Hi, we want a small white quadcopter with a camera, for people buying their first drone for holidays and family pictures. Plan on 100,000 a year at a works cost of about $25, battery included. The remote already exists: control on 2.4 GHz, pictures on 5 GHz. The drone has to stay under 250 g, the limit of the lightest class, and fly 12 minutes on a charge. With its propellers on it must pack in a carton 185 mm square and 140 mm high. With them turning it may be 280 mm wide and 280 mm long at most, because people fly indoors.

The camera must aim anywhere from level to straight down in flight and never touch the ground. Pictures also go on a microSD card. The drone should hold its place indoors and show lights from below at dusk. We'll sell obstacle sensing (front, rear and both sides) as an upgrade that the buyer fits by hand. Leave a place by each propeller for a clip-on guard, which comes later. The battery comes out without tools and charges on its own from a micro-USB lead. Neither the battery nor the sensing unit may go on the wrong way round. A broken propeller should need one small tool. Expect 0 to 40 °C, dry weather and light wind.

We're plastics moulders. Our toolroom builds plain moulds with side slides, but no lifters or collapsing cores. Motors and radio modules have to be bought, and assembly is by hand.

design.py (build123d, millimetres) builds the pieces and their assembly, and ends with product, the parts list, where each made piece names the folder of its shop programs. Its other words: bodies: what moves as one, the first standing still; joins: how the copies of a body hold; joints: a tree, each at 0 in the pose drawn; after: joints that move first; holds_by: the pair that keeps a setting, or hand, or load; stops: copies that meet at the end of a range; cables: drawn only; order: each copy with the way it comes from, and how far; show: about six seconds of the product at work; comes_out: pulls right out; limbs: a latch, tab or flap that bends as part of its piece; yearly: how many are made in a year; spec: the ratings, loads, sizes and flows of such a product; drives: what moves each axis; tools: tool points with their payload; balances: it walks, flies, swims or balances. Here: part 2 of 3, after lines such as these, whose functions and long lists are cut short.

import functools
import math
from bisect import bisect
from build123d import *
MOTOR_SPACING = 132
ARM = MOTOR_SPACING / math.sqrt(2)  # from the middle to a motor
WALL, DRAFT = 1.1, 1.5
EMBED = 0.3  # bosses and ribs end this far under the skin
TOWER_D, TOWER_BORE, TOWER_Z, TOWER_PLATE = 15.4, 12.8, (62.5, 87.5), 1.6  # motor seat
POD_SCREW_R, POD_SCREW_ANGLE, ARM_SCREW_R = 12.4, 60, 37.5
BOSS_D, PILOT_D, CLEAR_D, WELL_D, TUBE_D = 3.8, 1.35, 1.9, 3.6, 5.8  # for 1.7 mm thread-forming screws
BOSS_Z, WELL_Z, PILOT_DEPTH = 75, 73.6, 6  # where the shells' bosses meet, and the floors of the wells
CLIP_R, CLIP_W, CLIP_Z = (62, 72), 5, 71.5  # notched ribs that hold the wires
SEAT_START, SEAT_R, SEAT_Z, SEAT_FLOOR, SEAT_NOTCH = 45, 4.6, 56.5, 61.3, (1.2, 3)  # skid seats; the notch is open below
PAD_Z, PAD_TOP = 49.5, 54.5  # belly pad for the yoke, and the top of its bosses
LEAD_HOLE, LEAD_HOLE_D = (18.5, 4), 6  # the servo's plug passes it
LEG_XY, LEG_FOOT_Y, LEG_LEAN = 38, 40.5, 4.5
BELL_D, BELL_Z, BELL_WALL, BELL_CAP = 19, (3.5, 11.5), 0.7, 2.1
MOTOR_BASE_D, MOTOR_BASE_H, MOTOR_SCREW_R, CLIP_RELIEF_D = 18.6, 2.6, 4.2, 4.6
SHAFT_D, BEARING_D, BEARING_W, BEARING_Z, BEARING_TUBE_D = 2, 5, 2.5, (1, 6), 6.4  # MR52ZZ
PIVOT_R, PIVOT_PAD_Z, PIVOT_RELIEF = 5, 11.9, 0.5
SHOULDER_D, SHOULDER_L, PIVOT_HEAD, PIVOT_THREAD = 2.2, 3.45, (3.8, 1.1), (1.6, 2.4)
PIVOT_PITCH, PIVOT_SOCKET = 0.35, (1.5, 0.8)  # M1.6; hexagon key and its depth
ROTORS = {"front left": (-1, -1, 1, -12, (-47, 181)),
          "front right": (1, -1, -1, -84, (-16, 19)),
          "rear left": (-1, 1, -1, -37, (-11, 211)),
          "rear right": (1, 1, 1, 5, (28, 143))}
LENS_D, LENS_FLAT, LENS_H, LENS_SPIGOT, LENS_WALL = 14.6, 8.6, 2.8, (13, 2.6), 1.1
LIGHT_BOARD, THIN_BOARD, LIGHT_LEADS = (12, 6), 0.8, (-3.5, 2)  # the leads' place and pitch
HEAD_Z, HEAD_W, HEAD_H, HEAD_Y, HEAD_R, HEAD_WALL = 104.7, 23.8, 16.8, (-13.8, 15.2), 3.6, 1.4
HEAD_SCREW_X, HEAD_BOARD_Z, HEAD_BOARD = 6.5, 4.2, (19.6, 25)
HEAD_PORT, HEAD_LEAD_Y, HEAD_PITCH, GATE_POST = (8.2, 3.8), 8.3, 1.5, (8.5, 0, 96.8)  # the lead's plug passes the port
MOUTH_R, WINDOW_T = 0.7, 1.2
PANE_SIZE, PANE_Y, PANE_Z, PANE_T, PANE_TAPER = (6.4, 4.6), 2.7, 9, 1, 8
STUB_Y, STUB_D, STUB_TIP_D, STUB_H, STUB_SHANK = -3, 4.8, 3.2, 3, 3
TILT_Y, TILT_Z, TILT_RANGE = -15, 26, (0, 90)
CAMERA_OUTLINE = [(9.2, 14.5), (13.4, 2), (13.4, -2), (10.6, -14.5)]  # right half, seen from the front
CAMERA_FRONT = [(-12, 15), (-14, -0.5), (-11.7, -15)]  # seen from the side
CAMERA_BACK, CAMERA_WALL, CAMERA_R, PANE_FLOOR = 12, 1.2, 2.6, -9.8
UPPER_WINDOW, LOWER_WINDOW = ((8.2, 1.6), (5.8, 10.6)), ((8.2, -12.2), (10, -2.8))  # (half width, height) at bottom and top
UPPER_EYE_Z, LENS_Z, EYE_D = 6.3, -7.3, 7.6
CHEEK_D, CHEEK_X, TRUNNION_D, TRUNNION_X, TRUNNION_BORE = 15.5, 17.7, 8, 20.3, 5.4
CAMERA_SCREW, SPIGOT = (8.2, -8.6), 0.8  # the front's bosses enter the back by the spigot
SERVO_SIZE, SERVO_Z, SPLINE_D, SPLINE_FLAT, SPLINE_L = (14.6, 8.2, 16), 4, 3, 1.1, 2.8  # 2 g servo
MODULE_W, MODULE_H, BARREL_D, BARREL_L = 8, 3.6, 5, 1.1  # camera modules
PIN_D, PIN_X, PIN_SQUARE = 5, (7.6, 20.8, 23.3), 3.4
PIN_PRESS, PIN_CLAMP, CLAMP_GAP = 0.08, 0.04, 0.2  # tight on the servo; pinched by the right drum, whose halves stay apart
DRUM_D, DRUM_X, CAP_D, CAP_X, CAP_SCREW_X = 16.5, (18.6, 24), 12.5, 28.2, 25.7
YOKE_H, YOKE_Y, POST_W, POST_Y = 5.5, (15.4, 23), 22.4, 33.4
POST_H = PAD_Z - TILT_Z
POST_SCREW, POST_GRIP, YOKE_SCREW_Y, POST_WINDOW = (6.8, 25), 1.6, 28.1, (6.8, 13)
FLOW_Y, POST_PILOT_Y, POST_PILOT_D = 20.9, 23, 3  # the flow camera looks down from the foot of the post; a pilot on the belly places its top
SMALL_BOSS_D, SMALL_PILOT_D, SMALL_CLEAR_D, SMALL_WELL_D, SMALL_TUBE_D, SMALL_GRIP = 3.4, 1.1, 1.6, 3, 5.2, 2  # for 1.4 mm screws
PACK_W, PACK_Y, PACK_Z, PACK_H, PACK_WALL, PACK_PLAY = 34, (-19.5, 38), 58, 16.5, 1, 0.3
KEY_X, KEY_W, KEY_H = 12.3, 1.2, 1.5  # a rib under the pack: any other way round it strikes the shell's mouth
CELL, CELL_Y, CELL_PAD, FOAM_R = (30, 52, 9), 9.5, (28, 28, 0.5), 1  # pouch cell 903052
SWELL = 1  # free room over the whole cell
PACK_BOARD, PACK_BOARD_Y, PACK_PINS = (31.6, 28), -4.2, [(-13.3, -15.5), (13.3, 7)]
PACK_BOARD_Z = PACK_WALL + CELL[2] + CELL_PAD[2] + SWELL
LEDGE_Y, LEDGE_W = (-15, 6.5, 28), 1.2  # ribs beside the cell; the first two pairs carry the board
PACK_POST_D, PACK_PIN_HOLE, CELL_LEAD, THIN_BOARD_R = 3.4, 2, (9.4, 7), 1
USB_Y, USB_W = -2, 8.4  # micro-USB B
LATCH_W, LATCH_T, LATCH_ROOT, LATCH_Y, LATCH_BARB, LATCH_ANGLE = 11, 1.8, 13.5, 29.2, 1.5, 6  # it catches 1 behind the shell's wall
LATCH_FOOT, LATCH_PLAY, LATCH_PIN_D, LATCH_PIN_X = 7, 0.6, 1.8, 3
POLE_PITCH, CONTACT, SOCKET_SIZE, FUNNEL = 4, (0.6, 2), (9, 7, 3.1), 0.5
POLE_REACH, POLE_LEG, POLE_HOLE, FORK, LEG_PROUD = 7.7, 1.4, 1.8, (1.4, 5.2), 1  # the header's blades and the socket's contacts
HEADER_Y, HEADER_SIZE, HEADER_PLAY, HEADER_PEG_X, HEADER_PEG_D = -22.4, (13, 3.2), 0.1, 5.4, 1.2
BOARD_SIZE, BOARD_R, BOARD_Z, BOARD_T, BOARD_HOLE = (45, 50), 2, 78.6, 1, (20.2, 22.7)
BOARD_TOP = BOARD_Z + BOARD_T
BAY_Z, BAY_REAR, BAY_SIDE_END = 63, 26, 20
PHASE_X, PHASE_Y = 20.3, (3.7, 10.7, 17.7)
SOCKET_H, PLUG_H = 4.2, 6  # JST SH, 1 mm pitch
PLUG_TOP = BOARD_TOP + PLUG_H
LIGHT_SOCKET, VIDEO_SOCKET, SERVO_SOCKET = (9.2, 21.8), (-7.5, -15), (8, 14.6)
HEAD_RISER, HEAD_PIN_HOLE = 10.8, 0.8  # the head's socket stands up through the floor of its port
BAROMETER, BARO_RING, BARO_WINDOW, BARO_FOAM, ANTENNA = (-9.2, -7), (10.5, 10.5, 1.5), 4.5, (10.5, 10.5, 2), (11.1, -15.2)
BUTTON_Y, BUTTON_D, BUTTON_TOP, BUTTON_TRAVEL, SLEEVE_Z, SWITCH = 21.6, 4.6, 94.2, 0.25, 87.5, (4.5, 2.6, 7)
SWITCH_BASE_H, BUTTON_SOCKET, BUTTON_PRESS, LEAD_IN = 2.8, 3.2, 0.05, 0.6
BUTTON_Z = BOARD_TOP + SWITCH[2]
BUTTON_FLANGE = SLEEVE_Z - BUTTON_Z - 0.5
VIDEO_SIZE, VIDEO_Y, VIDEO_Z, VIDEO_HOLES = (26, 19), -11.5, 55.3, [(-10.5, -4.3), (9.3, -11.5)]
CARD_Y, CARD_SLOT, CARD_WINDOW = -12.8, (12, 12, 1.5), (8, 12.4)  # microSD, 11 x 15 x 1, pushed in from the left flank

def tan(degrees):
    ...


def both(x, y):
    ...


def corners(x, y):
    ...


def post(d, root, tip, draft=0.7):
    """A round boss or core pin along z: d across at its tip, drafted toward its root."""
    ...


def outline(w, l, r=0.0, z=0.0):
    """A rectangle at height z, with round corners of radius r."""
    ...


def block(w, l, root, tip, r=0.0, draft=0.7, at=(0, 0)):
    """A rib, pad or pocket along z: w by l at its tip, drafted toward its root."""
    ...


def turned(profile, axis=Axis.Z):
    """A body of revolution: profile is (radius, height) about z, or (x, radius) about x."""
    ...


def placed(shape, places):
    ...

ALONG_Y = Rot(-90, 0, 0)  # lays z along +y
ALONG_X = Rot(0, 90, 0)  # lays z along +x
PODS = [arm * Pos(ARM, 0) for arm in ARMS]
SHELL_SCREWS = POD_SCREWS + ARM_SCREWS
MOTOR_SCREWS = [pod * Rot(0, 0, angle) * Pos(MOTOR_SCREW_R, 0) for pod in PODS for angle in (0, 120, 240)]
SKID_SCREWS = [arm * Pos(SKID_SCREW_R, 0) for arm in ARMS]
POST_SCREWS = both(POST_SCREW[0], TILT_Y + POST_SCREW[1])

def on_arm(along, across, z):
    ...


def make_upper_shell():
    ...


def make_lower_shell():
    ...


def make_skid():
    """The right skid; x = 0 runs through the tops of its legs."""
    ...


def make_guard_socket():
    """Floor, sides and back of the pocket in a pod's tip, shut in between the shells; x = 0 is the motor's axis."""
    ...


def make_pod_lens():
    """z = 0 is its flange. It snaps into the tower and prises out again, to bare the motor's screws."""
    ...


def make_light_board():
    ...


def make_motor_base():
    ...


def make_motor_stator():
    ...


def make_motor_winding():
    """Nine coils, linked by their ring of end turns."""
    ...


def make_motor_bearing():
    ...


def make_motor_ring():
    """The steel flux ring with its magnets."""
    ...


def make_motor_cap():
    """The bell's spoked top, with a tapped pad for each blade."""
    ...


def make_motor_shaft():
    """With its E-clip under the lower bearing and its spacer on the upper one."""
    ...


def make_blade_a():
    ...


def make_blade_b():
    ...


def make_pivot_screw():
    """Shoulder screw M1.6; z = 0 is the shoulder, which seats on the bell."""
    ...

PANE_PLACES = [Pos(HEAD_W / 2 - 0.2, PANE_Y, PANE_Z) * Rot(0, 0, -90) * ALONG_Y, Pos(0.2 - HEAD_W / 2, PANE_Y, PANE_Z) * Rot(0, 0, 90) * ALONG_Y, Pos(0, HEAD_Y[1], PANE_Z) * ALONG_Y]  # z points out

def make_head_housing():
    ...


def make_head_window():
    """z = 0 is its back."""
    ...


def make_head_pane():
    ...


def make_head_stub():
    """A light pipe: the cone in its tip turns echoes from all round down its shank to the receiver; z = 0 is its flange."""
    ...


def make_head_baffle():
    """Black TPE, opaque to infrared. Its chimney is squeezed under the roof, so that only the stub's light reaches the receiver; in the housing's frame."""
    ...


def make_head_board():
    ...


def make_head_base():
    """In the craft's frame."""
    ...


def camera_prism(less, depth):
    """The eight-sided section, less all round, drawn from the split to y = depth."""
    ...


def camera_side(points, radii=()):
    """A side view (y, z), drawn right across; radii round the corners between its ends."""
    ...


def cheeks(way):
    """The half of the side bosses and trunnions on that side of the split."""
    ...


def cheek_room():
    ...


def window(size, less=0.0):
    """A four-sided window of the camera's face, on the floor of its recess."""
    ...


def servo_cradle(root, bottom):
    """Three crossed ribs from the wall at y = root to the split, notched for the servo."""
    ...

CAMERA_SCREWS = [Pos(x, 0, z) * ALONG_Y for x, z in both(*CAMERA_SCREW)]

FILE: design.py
def make_camera_front():
    inside = PANE_FLOOR + WALL
    with BuildPart() as front:
        add(camera_prism(0, -15))
        add(camera_side(CAMERA_FRONT[::-1]), mode=Mode.INTERSECT)
        fillet([edge for edge in front.edges() if max(v.Y for v in edge.vertices()) < -11 and not (edge.center().Y < -13.9 and edge.length > 20)], 1.2)
        add(cheeks(-1))
        add([camera_prism(CAMERA_WALL, inside), cheek_room()], mode=Mode.SUBTRACT)
        for size in (UPPER_WINDOW, LOWER_WINDOW):
            extrude(window(size), 5, taper=-6, mode=Mode.SUBTRACT)
        # the bar between the windows and the corners beside the upper one are cored from behind
        add([Pos(0, 0, -0.6) * ALONG_Y * block(21, 1.6, inside + 0.5, PANE_FLOOR - 2.5, 0.6), *(Pos(x, 0, z) * ALONG_Y * post(1.7, inside + 0.5, PANE_FLOOR - 1.8) for x, z in both(9.9, 3.6))], mode=Mode.SUBTRACT)
        add(servo_cradle(inside - 0.3, 1.2))
        add(placed(post(SMALL_BOSS_D, inside - 0.3, SPIGOT), CAMERA_SCREWS))
        add([Pos(math.copysign(abs(x) + 1.6, x), 0, z) * ALONG_Y * block(2, 2, inside - 0.3, -0.3) for x, z in both(*CAMERA_SCREW)])
        add([Pos(x, 0, LENS_Z - 1) * ALONG_Y * block(0.9, MODULE_W + 1.6, inside - 0.3, inside + 3) for x in (-MODULE_W / 2 - 0.6, MODULE_W / 2 + 0.6)])
        add([*placed(post(SMALL_PILOT_D, SPIGOT + 1, -5, 0), CAMERA_SCREWS), Pos(0, 0, LENS_Z) * ALONG_Y * post(BARREL_D + 0.2, PANE_FLOOR - 1, inside + 1, 0)], mode=Mode.SUBTRACT)
    return front.part


def camera_rear(less):
    """The back's body: round below, so that it swings clear of the yoke."""
    high = CAMERA_OUTLINE[0][1] - less
    return camera_prism(less, CAMERA_BACK + 1).intersect(camera_side([(CAMERA_BACK - less, -high - 0.2), (CAMERA_BACK - less, high + 0.2)], (CAMERA_BACK - 0.5 - less, 4.5 - less))).solid()


def make_camera_back():
    with BuildPart() as back:
        add([camera_rear(0), cheeks(1)])
        add([camera_rear(CAMERA_WALL), cheek_room()], mode=Mode.SUBTRACT)
        ribs = servo_cradle(CAMERA_BACK, -6).fuse(*placed(post(SMALL_TUBE_D, CAMERA_BACK, 0), CAMERA_SCREWS))
        add(Compound(ribs.solids()).intersect(camera_rear(EMBED)).solids())
        add([*placed(post(SMALL_WELL_D, CAMERA_BACK + 1, SMALL_GRIP), CAMERA_SCREWS), *placed(post(SMALL_BOSS_D + 0.15, -1, SPIGOT), CAMERA_SCREWS)], mode=Mode.SUBTRACT)
        add(placed(post(SMALL_CLEAR_D, 0, SMALL_GRIP + 1, 0), CAMERA_SCREWS), mode=Mode.SUBTRACT)
    return back.part


def make_camera_pane(size, eye_z, bore):
    """A black pane with a raised ring; the lower ring is open for the lens."""
    face = PANE_FLOOR - PANE_T
    with BuildPart() as pane:
        extrude(window(size, 0.05), PANE_T, taper=2)
        eye = Pos(0, 0, eye_z) * ALONG_Y
        add(eye * post(EYE_D - 0.6, face + 0.1, face - 0.5, 25))
        add(eye * post(EYE_D - 2.6, face - 1, face, 25), mode=Mode.SUBTRACT)
        if bore:
            add(eye * post(bore, face - 1, PANE_FLOOR + 1, 0), mode=Mode.SUBTRACT)
    return pane.part


def make_upper_pane():
    return make_camera_pane(UPPER_WINDOW, UPPER_EYE_Z, 0)


def make_lower_pane():
    return make_camera_pane(LOWER_WINDOW, LENS_Z, 4.2)


def make_camera_module():
    """z = 0 is the face of the holder; the lens looks toward -z."""
    with BuildPart() as module:
        add([block(MODULE_W, MODULE_W, 0, MODULE_H, 0.4, 0), post(BARREL_D, 0, -BARREL_L, 0), post(3.8, -BARREL_L, -BARREL_L - 0.8, 10)])
    return module.part


def spline(grow, start, end):
    return ALONG_X * (post(SPLINE_D + 2 * grow, start, end, 0) - block(2, 4, start, end, 0, 0, at=(SPLINE_FLAT + grow + 1, 0)))


def make_servo_case():
    w, t, h = SERVO_SIZE
    with BuildPart() as case:
        with Locations((0, 0, SERVO_Z)):
            Box(w, t, h)
        fillet(case.edges().filter_by(Axis.X), 0.6)
        add(ALONG_X * post(SPLINE_D + 0.06, w / 2 - 3, w / 2, 0), mode=Mode.SUBTRACT)
    return case.part


def make_servo_output():
    end = SERVO_SIZE[0] / 2
    with BuildPart() as output:
        add([ALONG_X * post(SPLINE_D, end - 2.95, PIN_X[0], 0), spline(0, PIN_X[0], end + SPLINE_L)])
    return output.part


def make_tilt_pin():
    start, shoulder, end = PIN_X
    with BuildPart() as pin:
        add(ALONG_X * post(PIN_D - 0.2, start, shoulder, 0.55))
        add(ALONG_X * block(PIN_SQUARE, PIN_SQUARE, shoulder, end, 0.4, 0))
        add([spline(-PIN_PRESS / 2, start, SERVO_SIZE[0] / 2 + SPLINE_L), ALONG_X * post(SPLINE_D - 0.2, start, start + 0.3, 45), ALONG_X * post(1.6, end + 0.1, start, 0.55)], mode=Mode.SUBTRACT)
    return pin.part


def yoke_plan(less):
    """The U of the yoke with the foot of its post, less all round."""
    inner, outer = DRUM_X[0] + 0.3 + less, DRUM_X[1] - 0.3 - less
    near, far, post_x = YOKE_Y[0] + less, YOKE_Y[1] - less, POST_W / 2 - less
    half = [(inner - 3, near), (inner, near - 3), (inner, 3), (outer, 3), (outer, far - 6 + less / 2), (outer - 5 + less / 2, far), (post_x, far), (post_x, POST_Y - less)]
    with BuildSketch() as plan:
        Polygon(*half, *((-x, y) for x, y in half[::-1]), align=None)
    return plan.sketch.face()


def yoke_post(less):
    depth, grow = POST_Y - YOKE_Y[0], 2 * (less + 0.7 + POST_H * tan(0.6))
    return block(POST_W - grow, depth - grow, 0, POST_H - less, 2.2 - less, 0.6, at=(0, YOKE_Y[0] + depth / 2))


def yoke_half(way):
    """The hollow U and the drums, above (1) or below (-1) the tilt axis."""
    (inner, outer), r, cap = DRUM_X, DRUM_D / 2, CAP_D / 2
    drum = turned([(inner, 0), (inner + 0.15, r - 0.3), (inner + 0.45, r), (outer - 0.5, r), (outer - 0.1, r - 0.4), (outer, cap), (CAP_X - 0.7, cap), (CAP_X - 0.15, cap - 0.6), (CAP_X, 1), (CAP_X, 0)], Axis.X)
    room = Rot(90 + 90 * way, 0, 0) * turned([(inner + 1.15, 0), (inner + 1.15, 1), (inner + 1.3, r - WALL), (outer - 1.3, r - WALL), (outer - 1.15, 1), (outer - 1.15, 0)], Axis.X)
    sides = [Rot(0, 0, 0), Rot(0, 0, 180)]
    with BuildPart() as half:
        extrude(yoke_plan(0), YOKE_H, (0, 0, way), taper=DRAFT)
        chamfer(half.faces().sort_by(Axis.Z)[-1 if way > 0 else 0].edges(), 0.5)
        add(placed(drum.split(Plane.XY, Keep.TOP if way > 0 else Keep.BOTTOM), sides))
        if way > 0:
            add(yoke_post(0))
            add(yoke_post(WALL), mode=Mode.SUBTRACT)
        extrude(yoke_plan(WALL), YOKE_H - WALL, (0, 0, way), taper=DRAFT, mode=Mode.SUBTRACT)
        add(placed(room, sides), mode=Mode.SUBTRACT)
        add(ALONG_X * post(TRUNNION_D + 0.3, -inner - 2, inner + 2, 0), mode=Mode.SUBTRACT)
        # the right drum's screw clamps the square end of the tilt pin
        add(block(2.4, 6, way * (r - 1), 0, at=(PIN_X[1] + 1.4, 0)))
        add(block(PIN_X[2] - PIN_X[1] + 0.2, PIN_SQUARE + 0.1, 0, way * (PIN_SQUARE - PIN_CLAMP) / 2, 0, 0, at=((PIN_X[1] + PIN_X[2]) / 2, 0)), mode=Mode.SUBTRACT)
        add(placed(block(2.4, 1.6, 0, way * 2.6, 0.4), corners(CAP_SCREW_X, 3.4)), mode=Mode.SUBTRACT)  # the caps are cored
    return half.part


def post_notches():
    """Open to the top: the window in the post's front, and the way out for the servo's lead and its plug."""
    width, sill = POST_WINDOW
    return [block(width, 5, POST_H + 1, sill, 0, 1.5, at=(0, YOKE_Y[0] + 1.5)), block(4, 3.2, POST_H + 1, POST_H - 6.5, 0, 1.5, at=(POST_W / 2 - 1, LEAD_HOLE[1] - TILT_Y + 0.6))]


def clamp_gap():
    """Taken off the split of the right drum and its arm, so that the screw bears on the tilt pin."""
    return block(CAP_X - DRUM_X[0] + 2, DRUM_D + 4, -1, CLAMP_GAP, draft=0, at=((CAP_X + DRUM_X[0]) / 2, 0))


def make_yoke_top():
    with BuildPart() as yoke:
        add(yoke_half(1))
        add(clamp_gap(), mode=Mode.SUBTRACT)
        # tubes lead the post's screws up to the belly
        add([*placed(post(TUBE_D + 0.3, POST_H - 0.5, YOKE_H - WALL, 0.55), both(*POST_SCREW)), Pos(0, YOKE_SCREW_Y) * post(SMALL_BOSS_D, POST_H - 0.5, 0, 0.55),
             block(1, 2.6, POST_H - 0.5, YOKE_H - WALL, draft=0.55, at=(0, YOKE_SCREW_Y + 2.6))])
        add([*post_notches(), *placed(post(WELL_D, 0, POST_H - POST_GRIP, 0.55), both(*POST_SCREW)), Pos(0, YOKE_SCREW_Y) * post(SMALL_PILOT_D, -1, 5, 0),
             *placed(post(SMALL_WELL_D, CAP_D, SMALL_GRIP), both(CAP_SCREW_X, 0))], mode=Mode.SUBTRACT)
        add([*placed(post(SMALL_CLEAR_D, -1, SMALL_GRIP + 1, 0), both(CAP_SCREW_X, 0)), *placed(post(CLEAR_D, POST_H - 3, POST_H + 1, 0), both(*POST_SCREW)),
             Pos(0, POST_PILOT_Y) * post(POST_PILOT_D + 0.2, POST_H - 3, POST_H + 1, 0)], mode=Mode.SUBTRACT)
    return yoke.part


def make_yoke_bottom():
    with BuildPart() as yoke:
        add(yoke_half(-1))
        with Locations((0, YOKE_SCREW_Y)):
            add(post(SMALL_TUBE_D, 0.5 - YOKE_H, 0))
            add(post(SMALL_WELL_D, -YOKE_H - 1, -SMALL_GRIP), mode=Mode.SUBTRACT)
            add(post(SMALL_CLEAR_D, -YOKE_H, 1, 0), mode=Mode.SUBTRACT)
        add(placed(post(SMALL_PILOT_D, 1, -4.8, 0), both(CAP_SCREW_X, 0)), mode=Mode.SUBTRACT)
        # holes for the flow camera's lens, and for the post's screws and their driver
        add([Pos(0, FLOW_Y) * post(BARREL_D + 0.2, -YOKE_H - 1, -2, 0), *placed(post(WELL_D + 0.3, -YOKE_H - 1, -2, 0), both(*POST_SCREW))], mode=Mode.SUBTRACT)
    return yoke.part


# ---------------------------------------------------------------- battery; z = 0 is its underside, x and y are the craft's
PACK_L, PACK_MIDDLE, TUB_H = PACK_Y[1] - PACK_Y[0], (PACK_Y[0] + PACK_Y[1]) / 2, PACK_H - PACK_WALL
PACK_BOARD_TOP = PACK_BOARD_Z + THIN_BOARD
CONTACT_Z = PACK_BOARD_TOP + SOCKET_SIZE[2] / 2
POLES, HEADER_PEGS = both(POLE_PITCH / 2, 0), both(HEADER_PEG_X, 0)
HEADER_FOOT = PACK_Z + CONTACT_Z - 2
WELL_W, WELL_FLOOR = LATCH_W + 2 * LATCH_PLAY, PACK_WALL + CELL[2] + SWELL + PACK_WALL  # the lid's well for the latch
LATCH_PINS = both(LATCH_PIN_X, LATCH_ROOT - LATCH_FOOT / 2)


def tub_notches():
    """Open to the rim: for the socket, the charging port and the lid's well."""
    return [block(SOCKET_SIZE[0] + 0.4, 4, TUB_H + 1, PACK_BOARD_TOP - 0.1, 0, 2, at=(0, PACK_Y[0])), block(4, USB_W, TUB_H + 1, PACK_BOARD_TOP - 0.3, 0, 2, at=(PACK_W / 2, USB_Y)),
            block(WELL_W + 2 * PACK_WALL + 0.1, 4, TUB_H + 1, WELL_FLOOR - PACK_WALL, 0, 1, at=(0, PACK_Y[1]))]


def make_battery_tub():
    less = 2 * TUB_H * tan(0.6)
    with BuildPart() as tub:
        add(block(PACK_W - less, PACK_L - less, TUB_H, 0, 1.9, 0.6, at=(0, PACK_MIDDLE)))
        chamfer(tub.faces().sort_by(Axis.Z)[0].edges(), 0.5)
        add(block(PACK_W - less - 2 * PACK_WALL, PACK_L - less - 2 * PACK_WALL, TUB_H + 1, PACK_WALL, 0.9, 0.6, at=(0, PACK_MIDDLE)), mode=Mode.SUBTRACT)
        add(tub_notches(), mode=Mode.SUBTRACT)
        add([block(1.1, LEDGE_W, PACK_WALL - 0.1, PACK_BOARD_Z, 0, 0.5, at) for y in LEDGE_Y for at in both(CELL[0] / 2 + 0.75, y)])
        add(block(KEY_W, PACK_L - 2, 0.1, -KEY_H, 0.4, 3, at=(KEY_X, PACK_MIDDLE)))
    return tub.part


def latch_well(more, end):
    """The latch's room in the lid, more all round: a seat for its foot and a deeper well under its tongue, open at the top and the rear."""
    steps = ((LATCH_ROOT - LATCH_FOOT - 0.2, PACK_H - LATCH_T), (LATCH_ROOT, WELL_FLOOR))
    seat, well = (block(WELL_W + 2 * more, end - start + more, PACK_H, floor - more, 0, 1, at=(0, (end + start - more) / 2)) for start, floor in steps)
    return seat + well


def make_battery_latch():
    """A tongue with a barb and a thumb pad. Its foot is welded on the lid's seat, and the well's floor stops it."""
    rear, start = PACK_Y[1], LATCH_ROOT - LATCH_FOOT
    with BuildPart() as latch:
        add(block(LATCH_W, rear - start, PACK_H - LATCH_T, PACK_H, 1, 1, at=(0, (rear + start) / 2)))
        with BuildSketch(Plane.YZ):
            Polygon((LATCH_Y - 3.2, PACK_H - 0.1), (LATCH_Y, PACK_H - 0.1), (LATCH_Y, PACK_H + LATCH_BARB), (LATCH_Y - 0.6, PACK_H + LATCH_BARB), align=None)
        extrude(amount=LATCH_W / 2 - 1, both=True)
        add([block(LATCH_W - 1, 0.9, PACK_H - 0.1, PACK_H + 0.6, 0.3, 10, at=(0, rear - 1.3 - 1.7 * k)) for k in range(3)])
        add(placed(post(LATCH_PIN_D + 0.15, TUB_H - 1, PACK_H + 1, 0), LATCH_PINS), mode=Mode.SUBTRACT)
    return latch.part


def make_battery_lid():
    """Closed all over the cell. The walls of its well stiffen the latch's seat."""
    rear = PACK_Y[1]
    with BuildPart() as lid:
        add(block(PACK_W, PACK_L, TUB_H, PACK_H, 2, 0, at=(0, PACK_MIDDLE)))
        chamfer(lid.faces().sort_by(Axis.Z)[-1].edges(), 0.3)
        add(latch_well(PACK_WALL, rear - 0.15))
        add(latch_well(0, rear + 1), mode=Mode.SUBTRACT)
        add(placed(post(LATCH_PIN_D - 0.15, PACK_H - LATCH_T - 0.1, PACK_H - 0.3, 3), LATCH_PINS))
        # tongues that locate it in the tub, and pins that hold the board down
        add([*placed(block(1, 16, TUB_H + 0.1, TUB_H - 1.5), both(PACK_W / 2 - PACK_WALL - 0.6, 24)), *placed(block(5, 1, TUB_H + 0.1, TUB_H - 1.5), both(11.5, rear - PACK_WALL - 0.6)),
             *placed(block(3, 1, TUB_H + 0.1, TUB_H - 1.5), both(8, PACK_Y[0] + PACK_WALL + 0.6))])
        add([*placed(post(PACK_POST_D, TUB_H + 0.1, PACK_BOARD_TOP), PACK_PINS), *placed(post(PACK_PIN_HOLE - 0.2, PACK_BOARD_TOP + 0.1, PACK_BOARD_Z + 0.1, 0), PACK_PINS)])
    return lid.part


def make_cell():
    with BuildPart() as cell:
        add(block(*CELL[:2], 0, CELL[2], 0, 0))
        fillet(cell.edges().filter_by(Axis.Y), 1.5)
    return cell.part


def make_foam(size):
    with BuildPart() as foam:
        add(block(*size[:2], 0, size[2], FOAM_R, 0))
    return foam.part


def make_cell_pad():
    return make_foam(CELL_PAD)


def make_barometer_ring():
    """Foam tape that stands round the barometer; no adhesive comes near its vent."""
    with BuildPart() as ring:
        add(make_foam(BARO_RING))
        add(block(BARO_WINDOW, BARO_WINDOW, 0, BARO_RING[2], FOAM_R, 0), mode=Mode.SUBTRACT)
    return ring.part


def make_barometer_foam():
    """Dry open-cell foam, which the ring holds clear of the barometer's lid."""
    return make_foam(BARO_FOAM)


def make_battery_board():
    with BuildPart() as board:
        add(block(*PACK_BOARD, 0, THIN_BOARD, THIN_BOARD_R, 0))
        add(placed(post(PACK_PIN_HOLE, 0, THIN_BOARD, 0), [(x, y - PACK_BOARD_Y) for x, y in PACK_PINS]), mode=Mode.SUBTRACT)
    return board.part


def contact_body():
    return block(FORK[0], FORK[1], 0, SOCKET_SIZE[2] - 0.4, 0, 0, at=(0, SOCKET_SIZE[1] - 0.6 - FORK[1] / 2))


def make_battery_contact():
    """A fork, a little narrower than its blade, on a foot that is soldered to the board."""
    with BuildPart() as contact:
        add(contact_body())
        add(block(CONTACT[0] - 0.04, SOCKET_SIZE[1] - 1, 0.3, SOCKET_SIZE[2], 0, 0, at=(0, SOCKET_SIZE[1] / 2 - 0.5)), mode=Mode.SUBTRACT)
        with BuildSketch(Plane.XY.offset(0.3)):  # its flared mouth
            with Locations((0, SOCKET_SIZE[1] - 0.6 - FORK[1])):
                Rectangle(0.8, 0.8, rotation=45)
        extrude(amount=SOCKET_SIZE[2], mode=Mode.SUBTRACT)
    return contact.part


def make_battery_socket():
    """Housing of the two-pole blade receptacle; its mouth is at y = 0, with a funnel to each slot."""
    w, l, h = SOCKET_SIZE
    with BuildPart() as socket:
        add(block(w, l, 0, h, 0, 0, at=(0, l / 2)))
        add([*placed(block(CONTACT[0] + 0.4, l - 1, 0.3, h - 0.4, 0, 0), both(POLE_PITCH / 2, l / 2 - 0.5)), *placed(contact_body(), POLES)], mode=Mode.SUBTRACT)
        mouth = Solid.make_loft([outline(CONTACT[0] + 0.4 + 2 * FUNNEL, h - 0.4), outline(CONTACT[0] + 0.4, h - 0.7, z=2 * FUNNEL)], ruled=True)
        add([Pos(x, 0, h / 2 - 0.05) * ALONG_Y * mouth for x, _ in POLES], mode=Mode.SUBTRACT)
    return socket.part


def make_battery_blade():
    """An angled blade, pointed both ways; z = 0 is the underside of the main board, through which its leg is soldered."""
    thick, high = CONTACT
    low, top, leg = PACK_Z + CONTACT_Z - BOARD_Z - high / 2, BOARD_T + LEG_PROUD, POLE_LEG / 2
    with BuildPart() as blade:
        with BuildSketch(Plane.YZ):
            Polygon((-leg, top), (-leg, low), (POLE_REACH - 0.4, low), (POLE_REACH, low + 0.4), (POLE_REACH, low + high - 0.4), (POLE_REACH - 0.4, low + high), (leg, low + high), (leg, top), align=None)
        extrude(amount=thick / 2, both=True)
        with BuildSketch(Plane.XY.offset(low)):
            Polygon((thick / 2, POLE_REACH - 0.6), (thick / 2, POLE_REACH), (0.1, POLE_REACH), align=None)
            mirror(about=Plane.YZ)
        extrude(amount=high, mode=Mode.SUBTRACT)
    return blade.part


def make_battery_header():
    """Housing of the two-pole blade header, with two pegs for the board."""
    with BuildPart() as header:
        add(block(*HEADER_SIZE, 0, HEADER_FOOT - BOARD_Z, 0.4, 0))
        chamfer(header.faces().sort_by(Axis.Z)[0].edges(), 0.3)
        add(placed(post(HEADER_PEG_D - 0.1, 0, BOARD_T, 0), HEADER_PEGS))
        add(placed(make_battery_blade(), POLES), mode=Mode.SUBTRACT)
    return header.part


def header_pocket():
    """The header's pocket in the bay, with a lead-in and a notch for the blades; open to the top."""
    width, depth = (size + 2 * HEADER_PLAY for size in HEADER_SIZE)
    roof = BOSS_Z + PACK_WALL
    pocket = Solid.make_loft([outline(width + 2 * more, depth + 2 * more, 0.4 + more, z) for more, z in ((0, HEADER_FOOT - 0.3), (0.05, roof - 0.35), (0.5, roof + 0.1))], ruled=True)
    return Pos(0, HEADER_Y) * (pocket + block(POLE_PITCH + 3, POLE_REACH + 0.4, roof + 0.1, HEADER_FOOT + 0.3, 0, 2, at=(0, POLE_REACH / 2 + 0.2)))


def make_battery_bay():
    """Roof, sides and front stop of the battery's tunnel, with spacers for the main board and a pocket that takes the pack's push and pull off the header's legs; in the craft's frame."""
    roof, front = BOSS_Z + PACK_WALL, PACK_Y[0]
    width, length = PACK_W + 2 * PACK_PLAY, BAY_REAR - front
    with BuildPart() as bay:
        add(block(width + 2 * PACK_WALL, length + PACK_WALL, BAY_Z, roof, 1.2, 0.6, at=(0, (BAY_REAR + front - PACK_WALL) / 2)))
        with BuildSketch(Plane.XY.offset(BOSS_Z)):
            for x, y in corners(*BOARD_HOLE):
                with Locations(((x + math.copysign(width / 2, x)) / 2, y - math.copysign(2, y))):
                    RectangleRounded(abs(x) - width / 2 + 4.6, 8.6, 2.2)
        extrude(amount=PACK_WALL)
        add(placed(post(BOSS_D, roof - 0.1, BOARD_Z), corners(*BOARD_HOLE)))
        add(block(*(size + 2.6 for size in HEADER_SIZE), roof, HEADER_FOOT - 1.3, 1, 0.6, at=(0, HEADER_Y)))
        add(block(width, length + 4, BAY_Z - 1, BOSS_Z, 0.4, 0.6, at=(0, front + length / 2 + 2)), mode=Mode.SUBTRACT)
        add(block(width + 4, 10, BAY_Z - 1, BOSS_Z, draft=1, at=(0, BAY_SIDE_END + 5)), mode=Mode.SUBTRACT)  # the sides end before the rear bosses
        add([header_pocket(), *placed(post(CLEAR_D, BOSS_Z - 0.1, BOARD_Z + 1, 0), corners(*BOARD_HOLE))], mode=Mode.SUBTRACT)
        add(placed(block(9, 26, BOSS_Z - 0.5, roof + 1, 2, 0), both(7.5, 5)), mode=Mode.SUBTRACT)  # air for the bridges above
    return bay.part


# ---------------------------------------------------------------- electrics
HEAD_PINS, HEAD_SPAN = [((k - 1.5) * HEAD_PITCH, 0) for k in range(4)], 3 * HEAD_PITCH + 1


def make_main_board():
    with BuildPart() as board:
        add(block(*BOARD_SIZE, 0, BOARD_T, BOARD_R, 0))
        add(placed(post(CLEAR_D, 0, BOARD_T, 0), corners(*BOARD_HOLE)), mode=Mode.SUBTRACT)
        with Locations((0, HEADER_Y)):
            add([*placed(post(POLE_HOLE, 0, BOARD_T, 0), POLES), *placed(post(HEADER_PEG_D, 0, BOARD_T, 0), HEADER_PEGS)], mode=Mode.SUBTRACT)
        add(placed(post(HEAD_PIN_HOLE, 0, BOARD_T, 0), HEAD_PINS), mode=Mode.SUBTRACT)
    return board.part


def make_video_module():
    """5 GHz Wi-Fi board with its shield, card slot and the sockets of the two cameras."""
    (length, width, high), mouth = CARD_SLOT, -VIDEO_SIZE[0] / 2
    with BuildPart() as module:
        add(block(*VIDEO_SIZE, 0, THIN_BOARD, 1.5, 0))
        add([block(14, 11, THIN_BOARD, 2.2, 0.5, 0, at=(0, -1.5)), *placed(block(7, 2.6, THIN_BOARD, 1.9, 0, 0), both(4, VIDEO_SIZE[1] / 2 - 1.5))])
        with Locations((mouth + length / 2, CARD_Y - VIDEO_Y)):
            add(block(length, width, 0, -high, 0, 0))
            add(block(length, width - 0.8, -0.2, 0.2 - high, 0, 0, at=(-0.5, 0)), mode=Mode.SUBTRACT)
        add(placed(post(CLEAR_D, 0, THIN_BOARD, 0), [(x, y - VIDEO_Y) for x, y in VIDEO_HOLES]), mode=Mode.SUBTRACT)
    return module.part


def plug_body(span, top, grip=0.0):
    """With a key along one side; span is the width that its contacts take."""
    return block(span + 1 + grip, 1.8 + grip, 1, top, 0, 0) + block(0.6, 0.6, 1, top, 0, 0, at=(span / 2 - 0.3, 1))


def make_socket(span):
    with BuildPart() as socket:
        add(block(span + 2, 3, 0, SOCKET_H, 0, 0))
        add(plug_body(span, SOCKET_H), mode=Mode.SUBTRACT)
    return socket.part


def make_plug(span):
    with BuildPart() as plug:
        add([plug_body(span, SOCKET_H, 0.04), block(span + 2, 2.6, SOCKET_H, PLUG_H, 0, 0)])
    return plug.part


def make_head_socket():
    """An elevated header; z = 0 is the top of the main board, through which its pins are soldered."""
    with BuildPart() as socket:
        add([block(HEAD_SPAN + 2, 3, 0, HEAD_RISER, 0, 0), Pos(0, 0, HEAD_RISER) * make_socket(HEAD_SPAN)])
        add(placed(post(HEAD_PIN_HOLE - 0.25, 0, -BOARD_T - LEG_PROUD, 0), HEAD_PINS))
    return socket.part


def make_switch_base():
    size, plunger, height = SWITCH
    with BuildPart() as base:
        add(block(size, size, 0, SWITCH_BASE_H, 0.3, 0))
        add([post(plunger + 0.1, 1, height, 0), post(plunger + 0.9, 1, 1.8 + BUTTON_TRAVEL, 0)], mode=Mode.SUBTRACT)
    return base.part


def make_switch_plunger():
    _, plunger, height = SWITCH
    with BuildPart() as part:
        add([post(plunger, 1 + BUTTON_TRAVEL, height, 0), post(plunger + 0.8, 1 + BUTTON_TRAVEL, 1.8 + BUTTON_TRAVEL, 0)])
    return part.part


def make_power_button():
    """A cap pressed over the switch's plunger, whose top is z = 0; its flange lies under the shell's sleeve."""
    top, flange, r, bore = BUTTON_TOP - BUTTON_Z, BUTTON_FLANGE, BUTTON_D / 2, (SWITCH[1] - BUTTON_PRESS) / 2
    with BuildPart() as button:
        add(turned([(0.95, 0), (bore, 0), (bore, 0.3 - BUTTON_SOCKET), (bore + 0.3, -BUTTON_SOCKET), (r, -BUTTON_SOCKET), (r + 0.05, flange - 1), (r + 1, flange - 1), (r + 1, flange), (r + 0.05, flange),
                    (r - 0.03, top - 0.4), (r - 0.4, top), (0, top), (0, top - 1.2), (0.85, top - 1.2)]))
    return button.part


def make_screw(d, length, head, height, pointed=True, washer=None):
    """Pan head with a cross recess, on a washer (across, thick) if it has one; z = 0 is the face under the head."""
    tip = [(0.15, -length), (d / 2, 0.8 * d - length)] if pointed else [(0.38 * d, -length), (d / 2, 0.2 - length)]
    with BuildPart() as screw:
        add(turned([(0, -length), *tip, (d / 2, 0), (head / 2, 0), (head / 2, 0.55 * height), (0.34 * head, height), (0, height)]))
        if washer:
            add(post(washer[0], 0, washer[1], 0))
        with BuildSketch(Plane.XY.offset(height)):
            Rectangle(0.55 * head, 0.14 * head)
            Rectangle(0.14 * head, 0.55 * head)
        extrude(amount=-0.6 * height, mode=Mode.SUBTRACT)
    return screw.part


# ---------------------------------------------------------------- where the pieces go
UPWARD = Rot(180, 0, 0)  # a screw that is driven from below
TILT = Pos(0, TILT_Y, TILT_Z)
HEAD = Pos(0, 0, HEAD_Z)
PACK = Pos(0, 0, PACK_Z)
MOTORS = [pod * Pos(0, 0, TOWER_Z[1]) for pod in PODS]
BELLS = [Pos(side * MOTOR_SPACING / 2, end * MOTOR_SPACING / 2, TOWER_Z[1]) * Rot(0, 0, angle) for side, end, _, angle, _ in ROTORS.values()]
# Each blade: its rotor, its hand, its pivot, its heading, and how far that is from straight out.
BLADES = [(name, hand, (bell * Pos(PIVOT_R * (1 - 2 * k), 0, PIVOT_PAD_Z)).position, heading, (heading - angle - 180 * k + 180) % 360 - 180)
          for (name, (_, _, hand, angle, headings)), bell in zip(ROTORS.items(), BELLS) for k, heading in enumerate(headings)]
LIGHT_SOCKETS = corners(*LIGHT_SOCKET)

if __name__ == "__main__":
    skid, lens, light, guard = make_skid(), make_pod_lens(), make_light_board(), make_guard_socket()
    motor_base, stator, winding, bearing = make_motor_base(), make_motor_stator(), make_motor_winding(), make_motor_bearing()
    ring, cap, shaft, pivot_screw, pane, module = make_motor_ring(), make_motor_cap(), make_motor_shaft(), make_pivot_screw(), make_head_pane(), make_camera_module()
    screw_6, screw_8, screw_10, screw_5, video_screw = (make_screw(1.7, length, 3.2, 1.4) for length in (6, 8, 10, 5, 4.5))
    small_screw, motor_screw = make_screw(1.4, 6, 2.7, 1.16), make_screw(1.6, 4, 3, 1.4, pointed=False, washer=(4, 0.4))
    sockets, plugs = ({ways: make(ways) for ways in (2, 3, 4)} for make in (make_socket, make_plug))
    assembly = Compound(children=[
        Location() * make_lower_shell(),  # Lower shell-1
        Location() * make_upper_shell(),  # Upper shell-1

        *[place * Pos(0, 0, WELL_Z) * UPWARD * screw_6 for place in SHELL_SCREWS],  # Shell screw
        *[Rot(0, 0, angle) * Pos(LEG_XY, 0) * skid for angle in (180, 0)],  # Skid
        *[place * Pos(0, 0, SEAT_Z) * UPWARD * screw_8 for place in SKID_SCREWS],  # Skid screw
        *[pod * guard for pod in PODS],  # Guard socket
        *[pod * Pos(0, 0, TOWER_Z[0]) * lens for pod in PODS],  # Pod lens
        *[pod * Pos(0, 0, TOWER_Z[0] + LENS_SPIGOT[1]) * light for pod in PODS],  # Light board
        *[motor * motor_base for motor in MOTORS],  # Motor base
        *[motor * stator for motor in MOTORS],  # Motor stator
        *[motor * winding for motor in MOTORS],  # Motor winding
        *[motor * Pos(0, 0, z) * bearing for motor in MOTORS for z in BEARING_Z],  # Motor bearing
        *[bell * ring for bell in BELLS],  # Motor bell
        *[bell * cap for bell in BELLS],  # Motor cap
        *[bell * shaft for bell in BELLS],  # Motor shaft
        *[place * Pos(0, 0, TOWER_Z[1] - TOWER_PLATE) * UPWARD * motor_screw for place in MOTOR_SCREWS],  # Motor screw
        *[Pos(pivot) * Rot(0, 0, heading) * make_blade_a() for _, hand, pivot, heading, _ in BLADES if hand > 0],  # Blade A
        *[Pos(pivot) * Rot(0, 0, heading) * make_blade_b() for _, hand, pivot, heading, _ in BLADES if hand < 0],  # Blade B
        *[Pos(pivot) * pivot_screw for _, _, pivot, _, _ in BLADES],  # Pivot screw
        Location() * make_head_base(),  # Head base-1
        HEAD * make_head_housing(),  # Head housing-1
        HEAD * Pos(0, HEAD_Y[0] + WINDOW_T, HEAD_H / 2) * Rot(90, 0, 0) * make_head_window(),  # Head window-1
        *[HEAD * place * pane for place in PANE_PLACES],  # Head pane
        HEAD * Pos(0, STUB_Y, HEAD_H - 0.3) * make_head_stub(),  # Head stub-1
        HEAD * Pos(0, HEAD_Y[0] + WINDOW_T + 0.1 + HEAD_BOARD[1] / 2, HEAD_BOARD_Z) * make_head_board(),  # Head board-1
        HEAD * make_head_baffle(),  # Head baffle-1
        *[Pos(x, y, HEAD_Z - WALL) * UPWARD * screw_5 for x, y in both(HEAD_SCREW_X, 0)],  # Head screw
        TILT * make_camera_front(),  # Camera front-1
        TILT * make_camera_back(),  # Camera back-1
        TILT * make_upper_pane(),  # Upper pane-1
        TILT * make_lower_pane(),  # Lower pane-1
        TILT * Pos(0, PANE_FLOOR + WALL, LENS_Z) * ALONG_Y * module,  # Front camera-1
        *[TILT * place * Pos(0, 0, SMALL_GRIP) * small_screw for place in CAMERA_SCREWS],  # Camera screw
        TILT * make_servo_case(),  # Servo case-1
        TILT * make_servo_output(),  # Servo output-1
        TILT * make_tilt_pin(),  # Tilt pin-1
        TILT * make_yoke_top(),  # Yoke top-1
        TILT * make_yoke_bottom(),  # Yoke bottom-1
        *[TILT * Pos(x, y, SMALL_GRIP) * small_screw for x, y in both(CAP_SCREW_X, 0)],  # Yoke screw
        TILT * Pos(0, YOKE_SCREW_Y, -SMALL_GRIP) * UPWARD * small_screw,  # Yoke screw-3
        *[Pos(x, y, PAD_Z - POST_GRIP) * UPWARD * screw_6 for x, y in POST_SCREWS],  # Post screw
        TILT * Pos(0, FLOW_Y, WALL - YOKE_H) * module,  # Flow camera-1
        Pos(0, VIDEO_Y, VIDEO_Z) * make_video_module(),  # Video module-1
        *[Pos(x, y, VIDEO_Z + THIN_BOARD) * video_screw for x, y in VIDEO_HOLES],  # Video screw
        Location() * make_battery_bay(),  # Battery bay-1
        Pos(0, 0, BOARD_Z) * make_main_board(),  # Main board-1
        *[Pos(x, y, BOARD_TOP) * screw_10 for x, y in corners(*BOARD_HOLE)],  # Board screw
        Pos(0, HEADER_Y, BOARD_Z) * make_battery_header(),  # Battery header-1
        *[Pos(x, HEADER_Y, BOARD_Z) * make_battery_blade() for x, _ in POLES],  # Header blade
        Pos(*BAROMETER, BOARD_TOP) * make_barometer_ring(),  # Barometer ring-1
        Pos(*BAROMETER, BOARD_TOP + BARO_RING[2]) * make_barometer_foam(),  # Barometer foam-1
        *[Pos(x, y, BOARD_TOP) * sockets[2] for x, y in LIGHT_SOCKETS],  # Light socket
        *[Pos(x, y, BOARD_TOP) * plugs[2] for x, y in LIGHT_SOCKETS],  # Light plug
        Pos(*SERVO_SOCKET, BOARD_TOP) * sockets[3],  # Servo socket-1
        Pos(*SERVO_SOCKET, BOARD_TOP) * plugs[3],  # Servo plug-1
        Pos(*VIDEO_SOCKET, BOARD_TOP) * sockets[4],  # Data socket-1
        Pos(*VIDEO_SOCKET, BOARD_TOP) * plugs[4],  # Data plug-1
        Pos(0, 0, BOARD_TOP) * make_head_socket(),  # Head socket-1
        Pos(0, 0, BOARD_TOP + HEAD_RISER) * make_plug(HEAD_SPAN),  # Head plug-1
        Pos(0, BUTTON_Y, BOARD_TOP) * make_switch_base(),  # Switch base-1
        Pos(0, BUTTON_Y, BOARD_TOP) * make_switch_plunger(),  # Switch plunger-1
        Pos(0, BUTTON_Y, BUTTON_Z) * make_power_button(),  # Power button-1
        PACK * make_battery_tub(),  # Battery tub-1
        PACK * make_battery_lid(),  # Battery lid-1
        PACK * make_battery_latch(),  # Battery latch-1
        PACK * Pos(0, CELL_Y, PACK_WALL) * make_cell(),  # Cell-1
        PACK * Pos(0, PACK_BOARD_Y, PACK_WALL + CELL[2]) * make_cell_pad(),  # Cell pad-1
        PACK * Pos(0, PACK_BOARD_Y, PACK_BOARD_Z) * make_battery_board(),  # Battery board-1
        PACK * Pos(0, PACK_Y[0] + 0.2, PACK_BOARD_TOP) * make_battery_socket(),  # Battery socket-1
        *[PACK * Pos(x, PACK_Y[0] + 0.2, PACK_BOARD_TOP) * make_battery_contact() for x, _ in POLES],  # Socket contact
    ])


# ---------------------------------------------------------------- the product
def copies(piece, count, first=1):
    return [f"{piece}-{k}" for k in range(first, first + count)]


def made(piece, material, finish, **more):
    return {piece: {"folder": piece.lower().replace(" ", "_"), "material": material, "finish": finish, **more}}


def bought(name, material, finish, grams, **more):
    return {"bought": name, "material": material, "finish": finish, "grams": grams, **more}


def tapped(x, y, top, bottom):
    return {"male": False, "d": 1.6, "pitch": PIVOT_PITCH, "from": [x, y, top], "to": [x, y, bottom]}


def put(names, way=None, travel=None):
    return {"put": [names] if isinstance(names, str) else names, **({"from": way, "travel": travel} if way else {})}


def group(name, steps, way, travel):
    return [{"group": name, "steps": steps}, put("@" + name, way, travel)]


def cable(d, colour, points, bodies=None):
    """A lead through points, each given the direction from the point before it to the point after."""
    points = [Vector(p) for p in points]
    ways = [(points[min(k + 1, len(points) - 1)] - points[max(k - 1, 0)]).normalized() for k in range(len(points))]
    return {"d": d, "finish": f"{colour} plastic", "through": [[body, [round(v, 2) for v in p], [round(v, 3) for v in way]] for body, p, way in zip(bodies or ["frame"] * len(points), points, ways)]}


def in_arm(side, end, along, across, z):
    """A point in the arm on that side and end; across counts toward the nose or the tail."""
    p = on_arm(along, across, z)
    return (side * p.X, end * p.Y, z)


def phase_lead(side, end, k):
    """From the motor's base down past the tower, through the wire clips, round the arm's boss and into the main board; k counts its holes from the board's corner."""
    across, hole = end * (1 - k) * 1.1, PHASE_Y[2 - k]
    run = [(ARM - 8.7, across, TOWER_Z[1] + 1.5), (ARM - 8.9, across, 85), (ARM - 11, across, 80.5), (ARM - 16, across, 77), (CLIP_R[1], across, 75), (CLIP_R[0], across, 75), (54, across - 1.5, 77 + k / 2), (ARM_SCREW_R, -3.6 - k * 1.1, 81 + k)]
    return [*(in_arm(side, end, *p) for p in run), (side * (PHASE_X + 5.5), end * (hole + 2 + 2 * k), 83.5 + k * 0.6), (side * (PHASE_X + 2), end * (hole + 0.7), 84.3), (side * PHASE_X, end * hole, 81.8), (side * PHASE_X, end * hole, BOARD_TOP)]


def light_lead(side, end, k):
    """From the light board up the tower, with slack to draw the lens out; through the tower's notch and along the arm to its plug.
    In every pod, wire 0 joins the board's plus to pin 1 of the socket."""
    pad = side * end * (0.5 - k)
    across = pad * 0.8
    slack = [(ARM + x, across, z) for x, z in ((-2.8, 68.6), (0, 70), (3.6, 71.5), (5, 76), (4.6, 81), (1.5, 83.6), (-2.5, 82.6), (-5.5, 80.6))]
    run = [(ARM + LIGHT_LEADS[0], pad * LIGHT_LEADS[1], TOWER_Z[0] + LENS_SPIGOT[1] + THIN_BOARD), *slack,
           (ARM - 8.5, across, 79.6), (ARM - 14, across, 75.5), (CLIP_R[1], across, 73), (CLIP_R[0], across, 73), (54, 2 + across, 75.5), (ARM_SCREW_R, 4 + across, 84)]
    x, y = LIGHT_SOCKET[0] + side * (k - 0.5), LIGHT_SOCKET[1]
    return [*(in_arm(side, end, *p) for p in run), (side * (x + 2), end * (y + 1), 89), (side * x, end * y, 87.4), (side * x, end * y, PLUG_TOP)]


def through_yoke(shift):
    """From the far side of the left trunnion's bore in one wide bend into the yoke's arm, along it and up the post."""
    return [(x, TILT_Y + y, TILT_Z + z + shift) for x, y, z in ((-17.4, -1.6, 0), (-20.4, -0.4, 0), (-21.6, 2.6, 0), (-21.3, 7, 0), (-21.3, 13.5, 0), (-16.5, 19.2, 0), (-9, 19.2, 0), (-4.4, 19, 3.5), (-3, 18.4, 11))]


def in_camera(points):
    return [(x, TILT_Y + y, TILT_Z + z) for x, y, z in points]


def camera_lead():
    """A round micro-coaxial bundle. Beside the servo it lies in a loose turn about the tilt axis, which takes up the tilt; then through the yoke and the belly to its socket."""
    start = [(0, PANE_FLOOR + WALL + MODULE_H, LENS_Z + 1.5), (-1.2, -2.3, -5.6), (-4.2, -1.2, -5.2), (-7.2, -0.4, -5.1)]
    turn = [(-9.3 - 0.7 * k, 4.4 * math.sin(a), -4.4 * math.cos(a)) for k, a in enumerate(math.radians(40 + 50 * k) for k in range(4))]
    up = [(-2.2, 2.4, 45), (-2, 2, 52.6), (-2.8, 0.9, 55.6), (-4, VIDEO_Y + VIDEO_SIZE[1] / 2 - 0.2, VIDEO_Z + 1.4)]
    return cable(1.2, "black", [*in_camera([*start, *turn, (-14, -2, 2.2)]), *through_yoke(0.8), *up], ["camera"] * 6 + ["frame"] * 16)


def head_lead(k):
    """From its hole in the head board down into the head's base, and in a loose coil to its plug; the coil lets the head lift some 40 mm off its port."""
    (x, _), plug_top = HEAD_PINS[k], PLUG_TOP + HEAD_RISER
    under = [(x, HEAD_LEAD_Y, HEAD_Z + HEAD_BOARD_Z), (x, HEAD_LEAD_Y - 1.8, HEAD_Z + 2.3), (x, 1.8, HEAD_Z + 2.2), (x, 0, HEAD_Z)]
    turn = [((4.6 + x / 2) * math.cos(a), (4.6 + x / 2) * math.sin(a), 101.8 - 0.23 * n) for n, a in enumerate(math.radians(60 - 53 * n) for n in range(12))]
    return [*under, *turn, (x - 0.6, 1.2, plug_top + 1.9), (x, 0, plug_top)]


def video_lead(k):
    """From its plug over the main board's front edge and down to the video module."""
    x, (plug_x, plug_y) = k - 1.5, VIDEO_SOCKET
    run = [(plug_x + 1, plug_y - 1, 88.3), (-3, -21.5, 88), (-3, -26.8, 82), (-3, -27, 74), (-4, -26.6, 66), (-6, -24.2, 59.5), (plug_x, -20.6, 57.5)]
    return [(plug_x + x, plug_y, PLUG_TOP), *((p[0] + 0.8 * x, *p[1:]) for p in run), (plug_x + x, -18.6, VIDEO_Z + THIN_BOARD)]


def servo_lead(k):
    """Through the left trunnion and the yoke, out of the post, in at the belly and round the battery to its plug."""
    shift, (plug_x, plug_y) = (k - 1) * 0.65, SERVO_SOCKET
    inside = in_camera([(-SERVO_SIZE[0] / 2, 0, shift - 0.8), (-10, -0.2, shift - 0.8)]) + through_yoke(shift - 0.8)[:-2]
    run = [(-4.8, 4, 29), (-1.5, 3.8, 36), (4, 4.4, 42), (10, 4.6, 44.6), (14.5, 4.5, 43.5), (18.3, 4.2, 46.5), (*LEAD_HOLE, 54), (19.8, 4.5, 61), (23, 6, 70), (24, 7.2, 79), (22, 7.5, 86), (14, 11.5, 89.5)]
    return [*inside, *((x, y + shift, z) for x, y, z in run), (plug_x + k - 0.2, plug_y + shift, 88.3), (plug_x + k - 1, plug_y, PLUG_TOP)]


def cell_lead(side):
    """20 AWG, from its tab at the cell's rear end along the cell and on to its land."""
    top = PACK_WALL + CELL[2]
    run = [(CELL_Y + CELL[1] / 2 - 1, top + 0.5), (27, top + 1.8), (18, top + 2.6), (11, PACK_BOARD_TOP + 1), (CELL_LEAD[1] - 1, PACK_BOARD_TOP + 0.6)]
    return [(side * CELL_LEAD[0], y, PACK_Z + z) for y, z in run]


UP, DOWN, FRONT, REAR, LEFT, RIGHT = [0, 0, 1], [0, 0, -1], [0, -1, 0], [0, 1, 0], [-1, 0, 0], [1, 0, 0]
WHITE, SILVER, BLACK, DARK = "#f4f4f6 plastic", "#b9bcc0 paint", "#0c0c0e plastic", "#38393b plastic"
DATA_COLOURS = ("red", "black", "white", "green")
PHASE_COLOURS = ("red", "black", "yellow")  # on phases A, B, C for an anticlockwise rotor, on C, B, A for a clockwise one
MOTOR = "brushless outrunner motor 1504, 4000 rpm/V, 3.7 V 5 A"
SERVO = "micro servo 2 g, 5 V, 0.02 N m"
HEADER, RECEPTACLE = "blade header with pegs, 2 poles, 4 mm pitch, 20 A", "blade receptacle, 2 poles, 4 mm pitch, 20 A"
SWITCH_NAME = "tactile switch 4.5 x 4.5 x 7, 1.6 N, 50 mA"
BLADE_COPIES = [f"Blade {'A' if hand > 0 else 'B'}-{sum(b[1] == hand for b in BLADES[:k + 1])}" for k, (_, hand, *_) in enumerate(BLADES)]
BLADE_JOINTS = [f"{name} blade {k % 2 + 1}" for k, (name, *_) in enumerate(BLADES)]
HEADER_COPIES, RECEPTACLE_COPIES = ["Battery header-1", *copies("Header blade", 2)], ["Battery socket-1", *copies("Socket contact", 2)]
PACK_COPIES = ["Battery tub-1", "Battery lid-1", "Battery latch-1", "Cell-1", "Cell pad-1", "Battery board-1", *RECEPTACLE_COPIES]
CAMERA_COPIES = ["Camera front-1", "Camera back-1", "Upper pane-1", "Lower pane-1", "Front camera-1", "Servo case-1", *copies("Camera screw", 2)]
SOCKET_COPIES = [*copies("Light socket", 4), "Servo socket-1", "Data socket-1", "Head socket-1"]
PLUG_COPIES = [name.replace("socket", "plug") for name in SOCKET_COPIES]
STATOR_COPIES = [[f"Motor base-{n}", f"Motor stator-{n}", f"Motor winding-{n}", *copies("Motor bearing", 2, 2 * n - 1)] for n in range(1, 5)]
BELL_COPIES = [[f"Motor bell-{n}", f"Motor cap-{n}", f"Motor shaft-{n}"] for n in range(1, 5)]


def spin(turns):
    return {name: hand * 360 * turns for name, (_, _, hand, _, _) in ROTORS.items()}


product = {
    "name": "White camera quadcopter",
    "yearly": 100000,
    "pieces": {
        **made("Lower shell", "ABS", WHITE), **made("Upper shell", "ABS", WHITE), **made("Skid", "ABS", WHITE), **made("Guard socket", "ABS", WHITE), **made("Pod lens", "PC", "#ececf0 plastic"),
        **made("Blade A", "PA6", DARK), **made("Blade B", "PA6", DARK),
        **made("Pivot screw", "cold-heading steel C10C", "nickel", threads=[{"male": True, "d": PIVOT_THREAD[0], "pitch": PIVOT_PITCH, "from": [0, 0, -PIVOT_PITCH], "to": [0, 0, -PIVOT_THREAD[1]]}]),
        **made("Head base", "ABS", WHITE), **made("Head housing", "ABS", WHITE), **made("Head window", "PC", BLACK), **made("Head pane", "PC", BLACK), **made("Head stub", "PC", BLACK),
        **made("Head baffle", "TPE", "black rubber"),
        **made("Camera front", "ABS", SILVER), **made("Camera back", "ABS", SILVER), **made("Upper pane", "PC", BLACK), **made("Lower pane", "PC", BLACK),
        **made("Yoke top", "ABS", SILVER), **made("Yoke bottom", "ABS", SILVER), **made("Tilt pin", "acetal (POM)", WHITE),
        **made("Battery bay", "ABS", WHITE), **made("Battery tub", "ABS", WHITE), **made("Battery lid", "ABS", WHITE), **made("Battery latch", "ABS", WHITE), **made("Power button", "ABS", WHITE),
        **made("Cell pad", "foam", "black foam"), **made("Barometer ring", "foam", "black foam"), **made("Barometer foam", "foam", "black foam"),
        **made("Main board", "FR4", "green"), **made("Head board", "FR4", "green"), **made("Light board", "FR4", "white"), **made("Battery board", "FR4", "green"),
        "Motor base": bought(MOTOR, "aluminium", "aluminium", 1.7, threads=[tapped(MOTOR_SCREW_R * math.cos(math.radians(a)), MOTOR_SCREW_R * math.sin(math.radians(a)), 0, MOTOR_BASE_H) for a in (0, 120, 240)]),
        "Motor stator": bought(MOTOR, "steel", "dark grey paint", 1.7),
        "Motor winding": bought(MOTOR, "copper", "copper", 1.1),
        "Motor bearing": bought(MOTOR, "steel", "steel", 0.2),
        "Motor bell": bought(MOTOR, "steel", "nickel", 2.6),
        "Motor cap": bought(MOTOR, "aluminium", "#3a3936 paint", 0.6, threads=[tapped(x, y, PIVOT_PAD_Z - PIVOT_RELIEF, BELL_Z[1] - BELL_CAP) for x, y in both(PIVOT_R, 0)]),
        "Motor shaft": bought(MOTOR, "steel", "steel", 0.3),
        "Servo case": bought(SERVO, "ABS", "black plastic", 2),
        "Servo output": bought(SERVO, "acetal (POM)", "white plastic", 0.1),
        "Front camera": bought("camera module 720p, 8 x 8, on a round micro-coaxial lead of 1.2 mm", "PC", "#1c1612 plastic", 0.6),
        "Flow camera": bought("optical-flow camera module on a flex, 8 x 8", "PC", "black plastic", 0.6),
        "Video module": bought("5 GHz Wi-Fi video module with microSD slot, 5 V 1.2 W", "FR4", "#1d4d8c plastic", 3),
        "Cell": bought("lithium-polymer pouch cell 903052, 3.7 V 1800 mAh 15 C", "aluminium", "aluminium", 32),
        "Battery header": bought(HEADER, "PA6", "black plastic", 0.3), "Header blade": bought(HEADER, "brass", "gold", 0.13),
        "Battery socket": bought(RECEPTACLE, "PA6", "black plastic", 0.2), "Socket contact": bought(RECEPTACLE, "phosphor bronze", "gold", 0.11),
        **{f"{use} {half}": bought(f"JST SH {half}, {ways} ways, 1 A", "PA6", "#efe9d8 plastic", 0.03 * ways) for use, ways in (("Light", 2), ("Servo", 3), ("Data", 4)) for half in ("socket", "plug")},
        "Head socket": bought("elevated keyed socket, 4 ways, 1.5 mm pitch, 15 high, 1 A", "PA6", "#efe9d8 plastic", 0.5), "Head plug": bought("keyed plug, 4 ways, 1.5 mm pitch, 1 A", "PA6", "#efe9d8 plastic", 0.15),
        "Motor screw": bought("washer-head screw M1.6 x 4, 4 mm head, with a dry nylon locking patch", "steel", "zinc steel", 0.13, threads=[{"male": True, "d": 1.6, "pitch": PIVOT_PITCH, "from": [0, 0, 0], "to": [0, 0, -4]}]),
        "Switch base": bought(SWITCH_NAME, "PA6", "steel", 0.1),
        "Switch plunger": bought(SWITCH_NAME, "PA6", "black plastic", 0.02),
        **{name: {"bought": "TAPPING 1.7x6"} for name in ("Shell screw", "Post screw")},
        **{name: {"bought": "TAPPING 1.4x6"} for name in ("Camera screw", "Yoke screw")},
        "Board screw": {"bought": "TAPPING 1.7x10"}, "Head screw": {"bought": "TAPPING 1.7x5"}, "Video screw": {"bought": "TAPPING 1.7x4.5"}, "Skid screw": {"bought": "TAPPING 1.7x8"},
    },
    "bodies": {
        "frame": ["Lower shell-1"],
        **{f"{name} rotor": [*BELL_COPIES[k], *copies("Pivot screw", 2, 2 * k + 1)] for k, name in enumerate(ROTORS)},
        **{joint: [blade] for joint, blade in zip(BLADE_JOINTS, BLADE_COPIES)},
        "camera": CAMERA_COPIES,
        "battery": PACK_COPIES,
        "button": ["Power button-1", "Switch plunger-1"],
    },
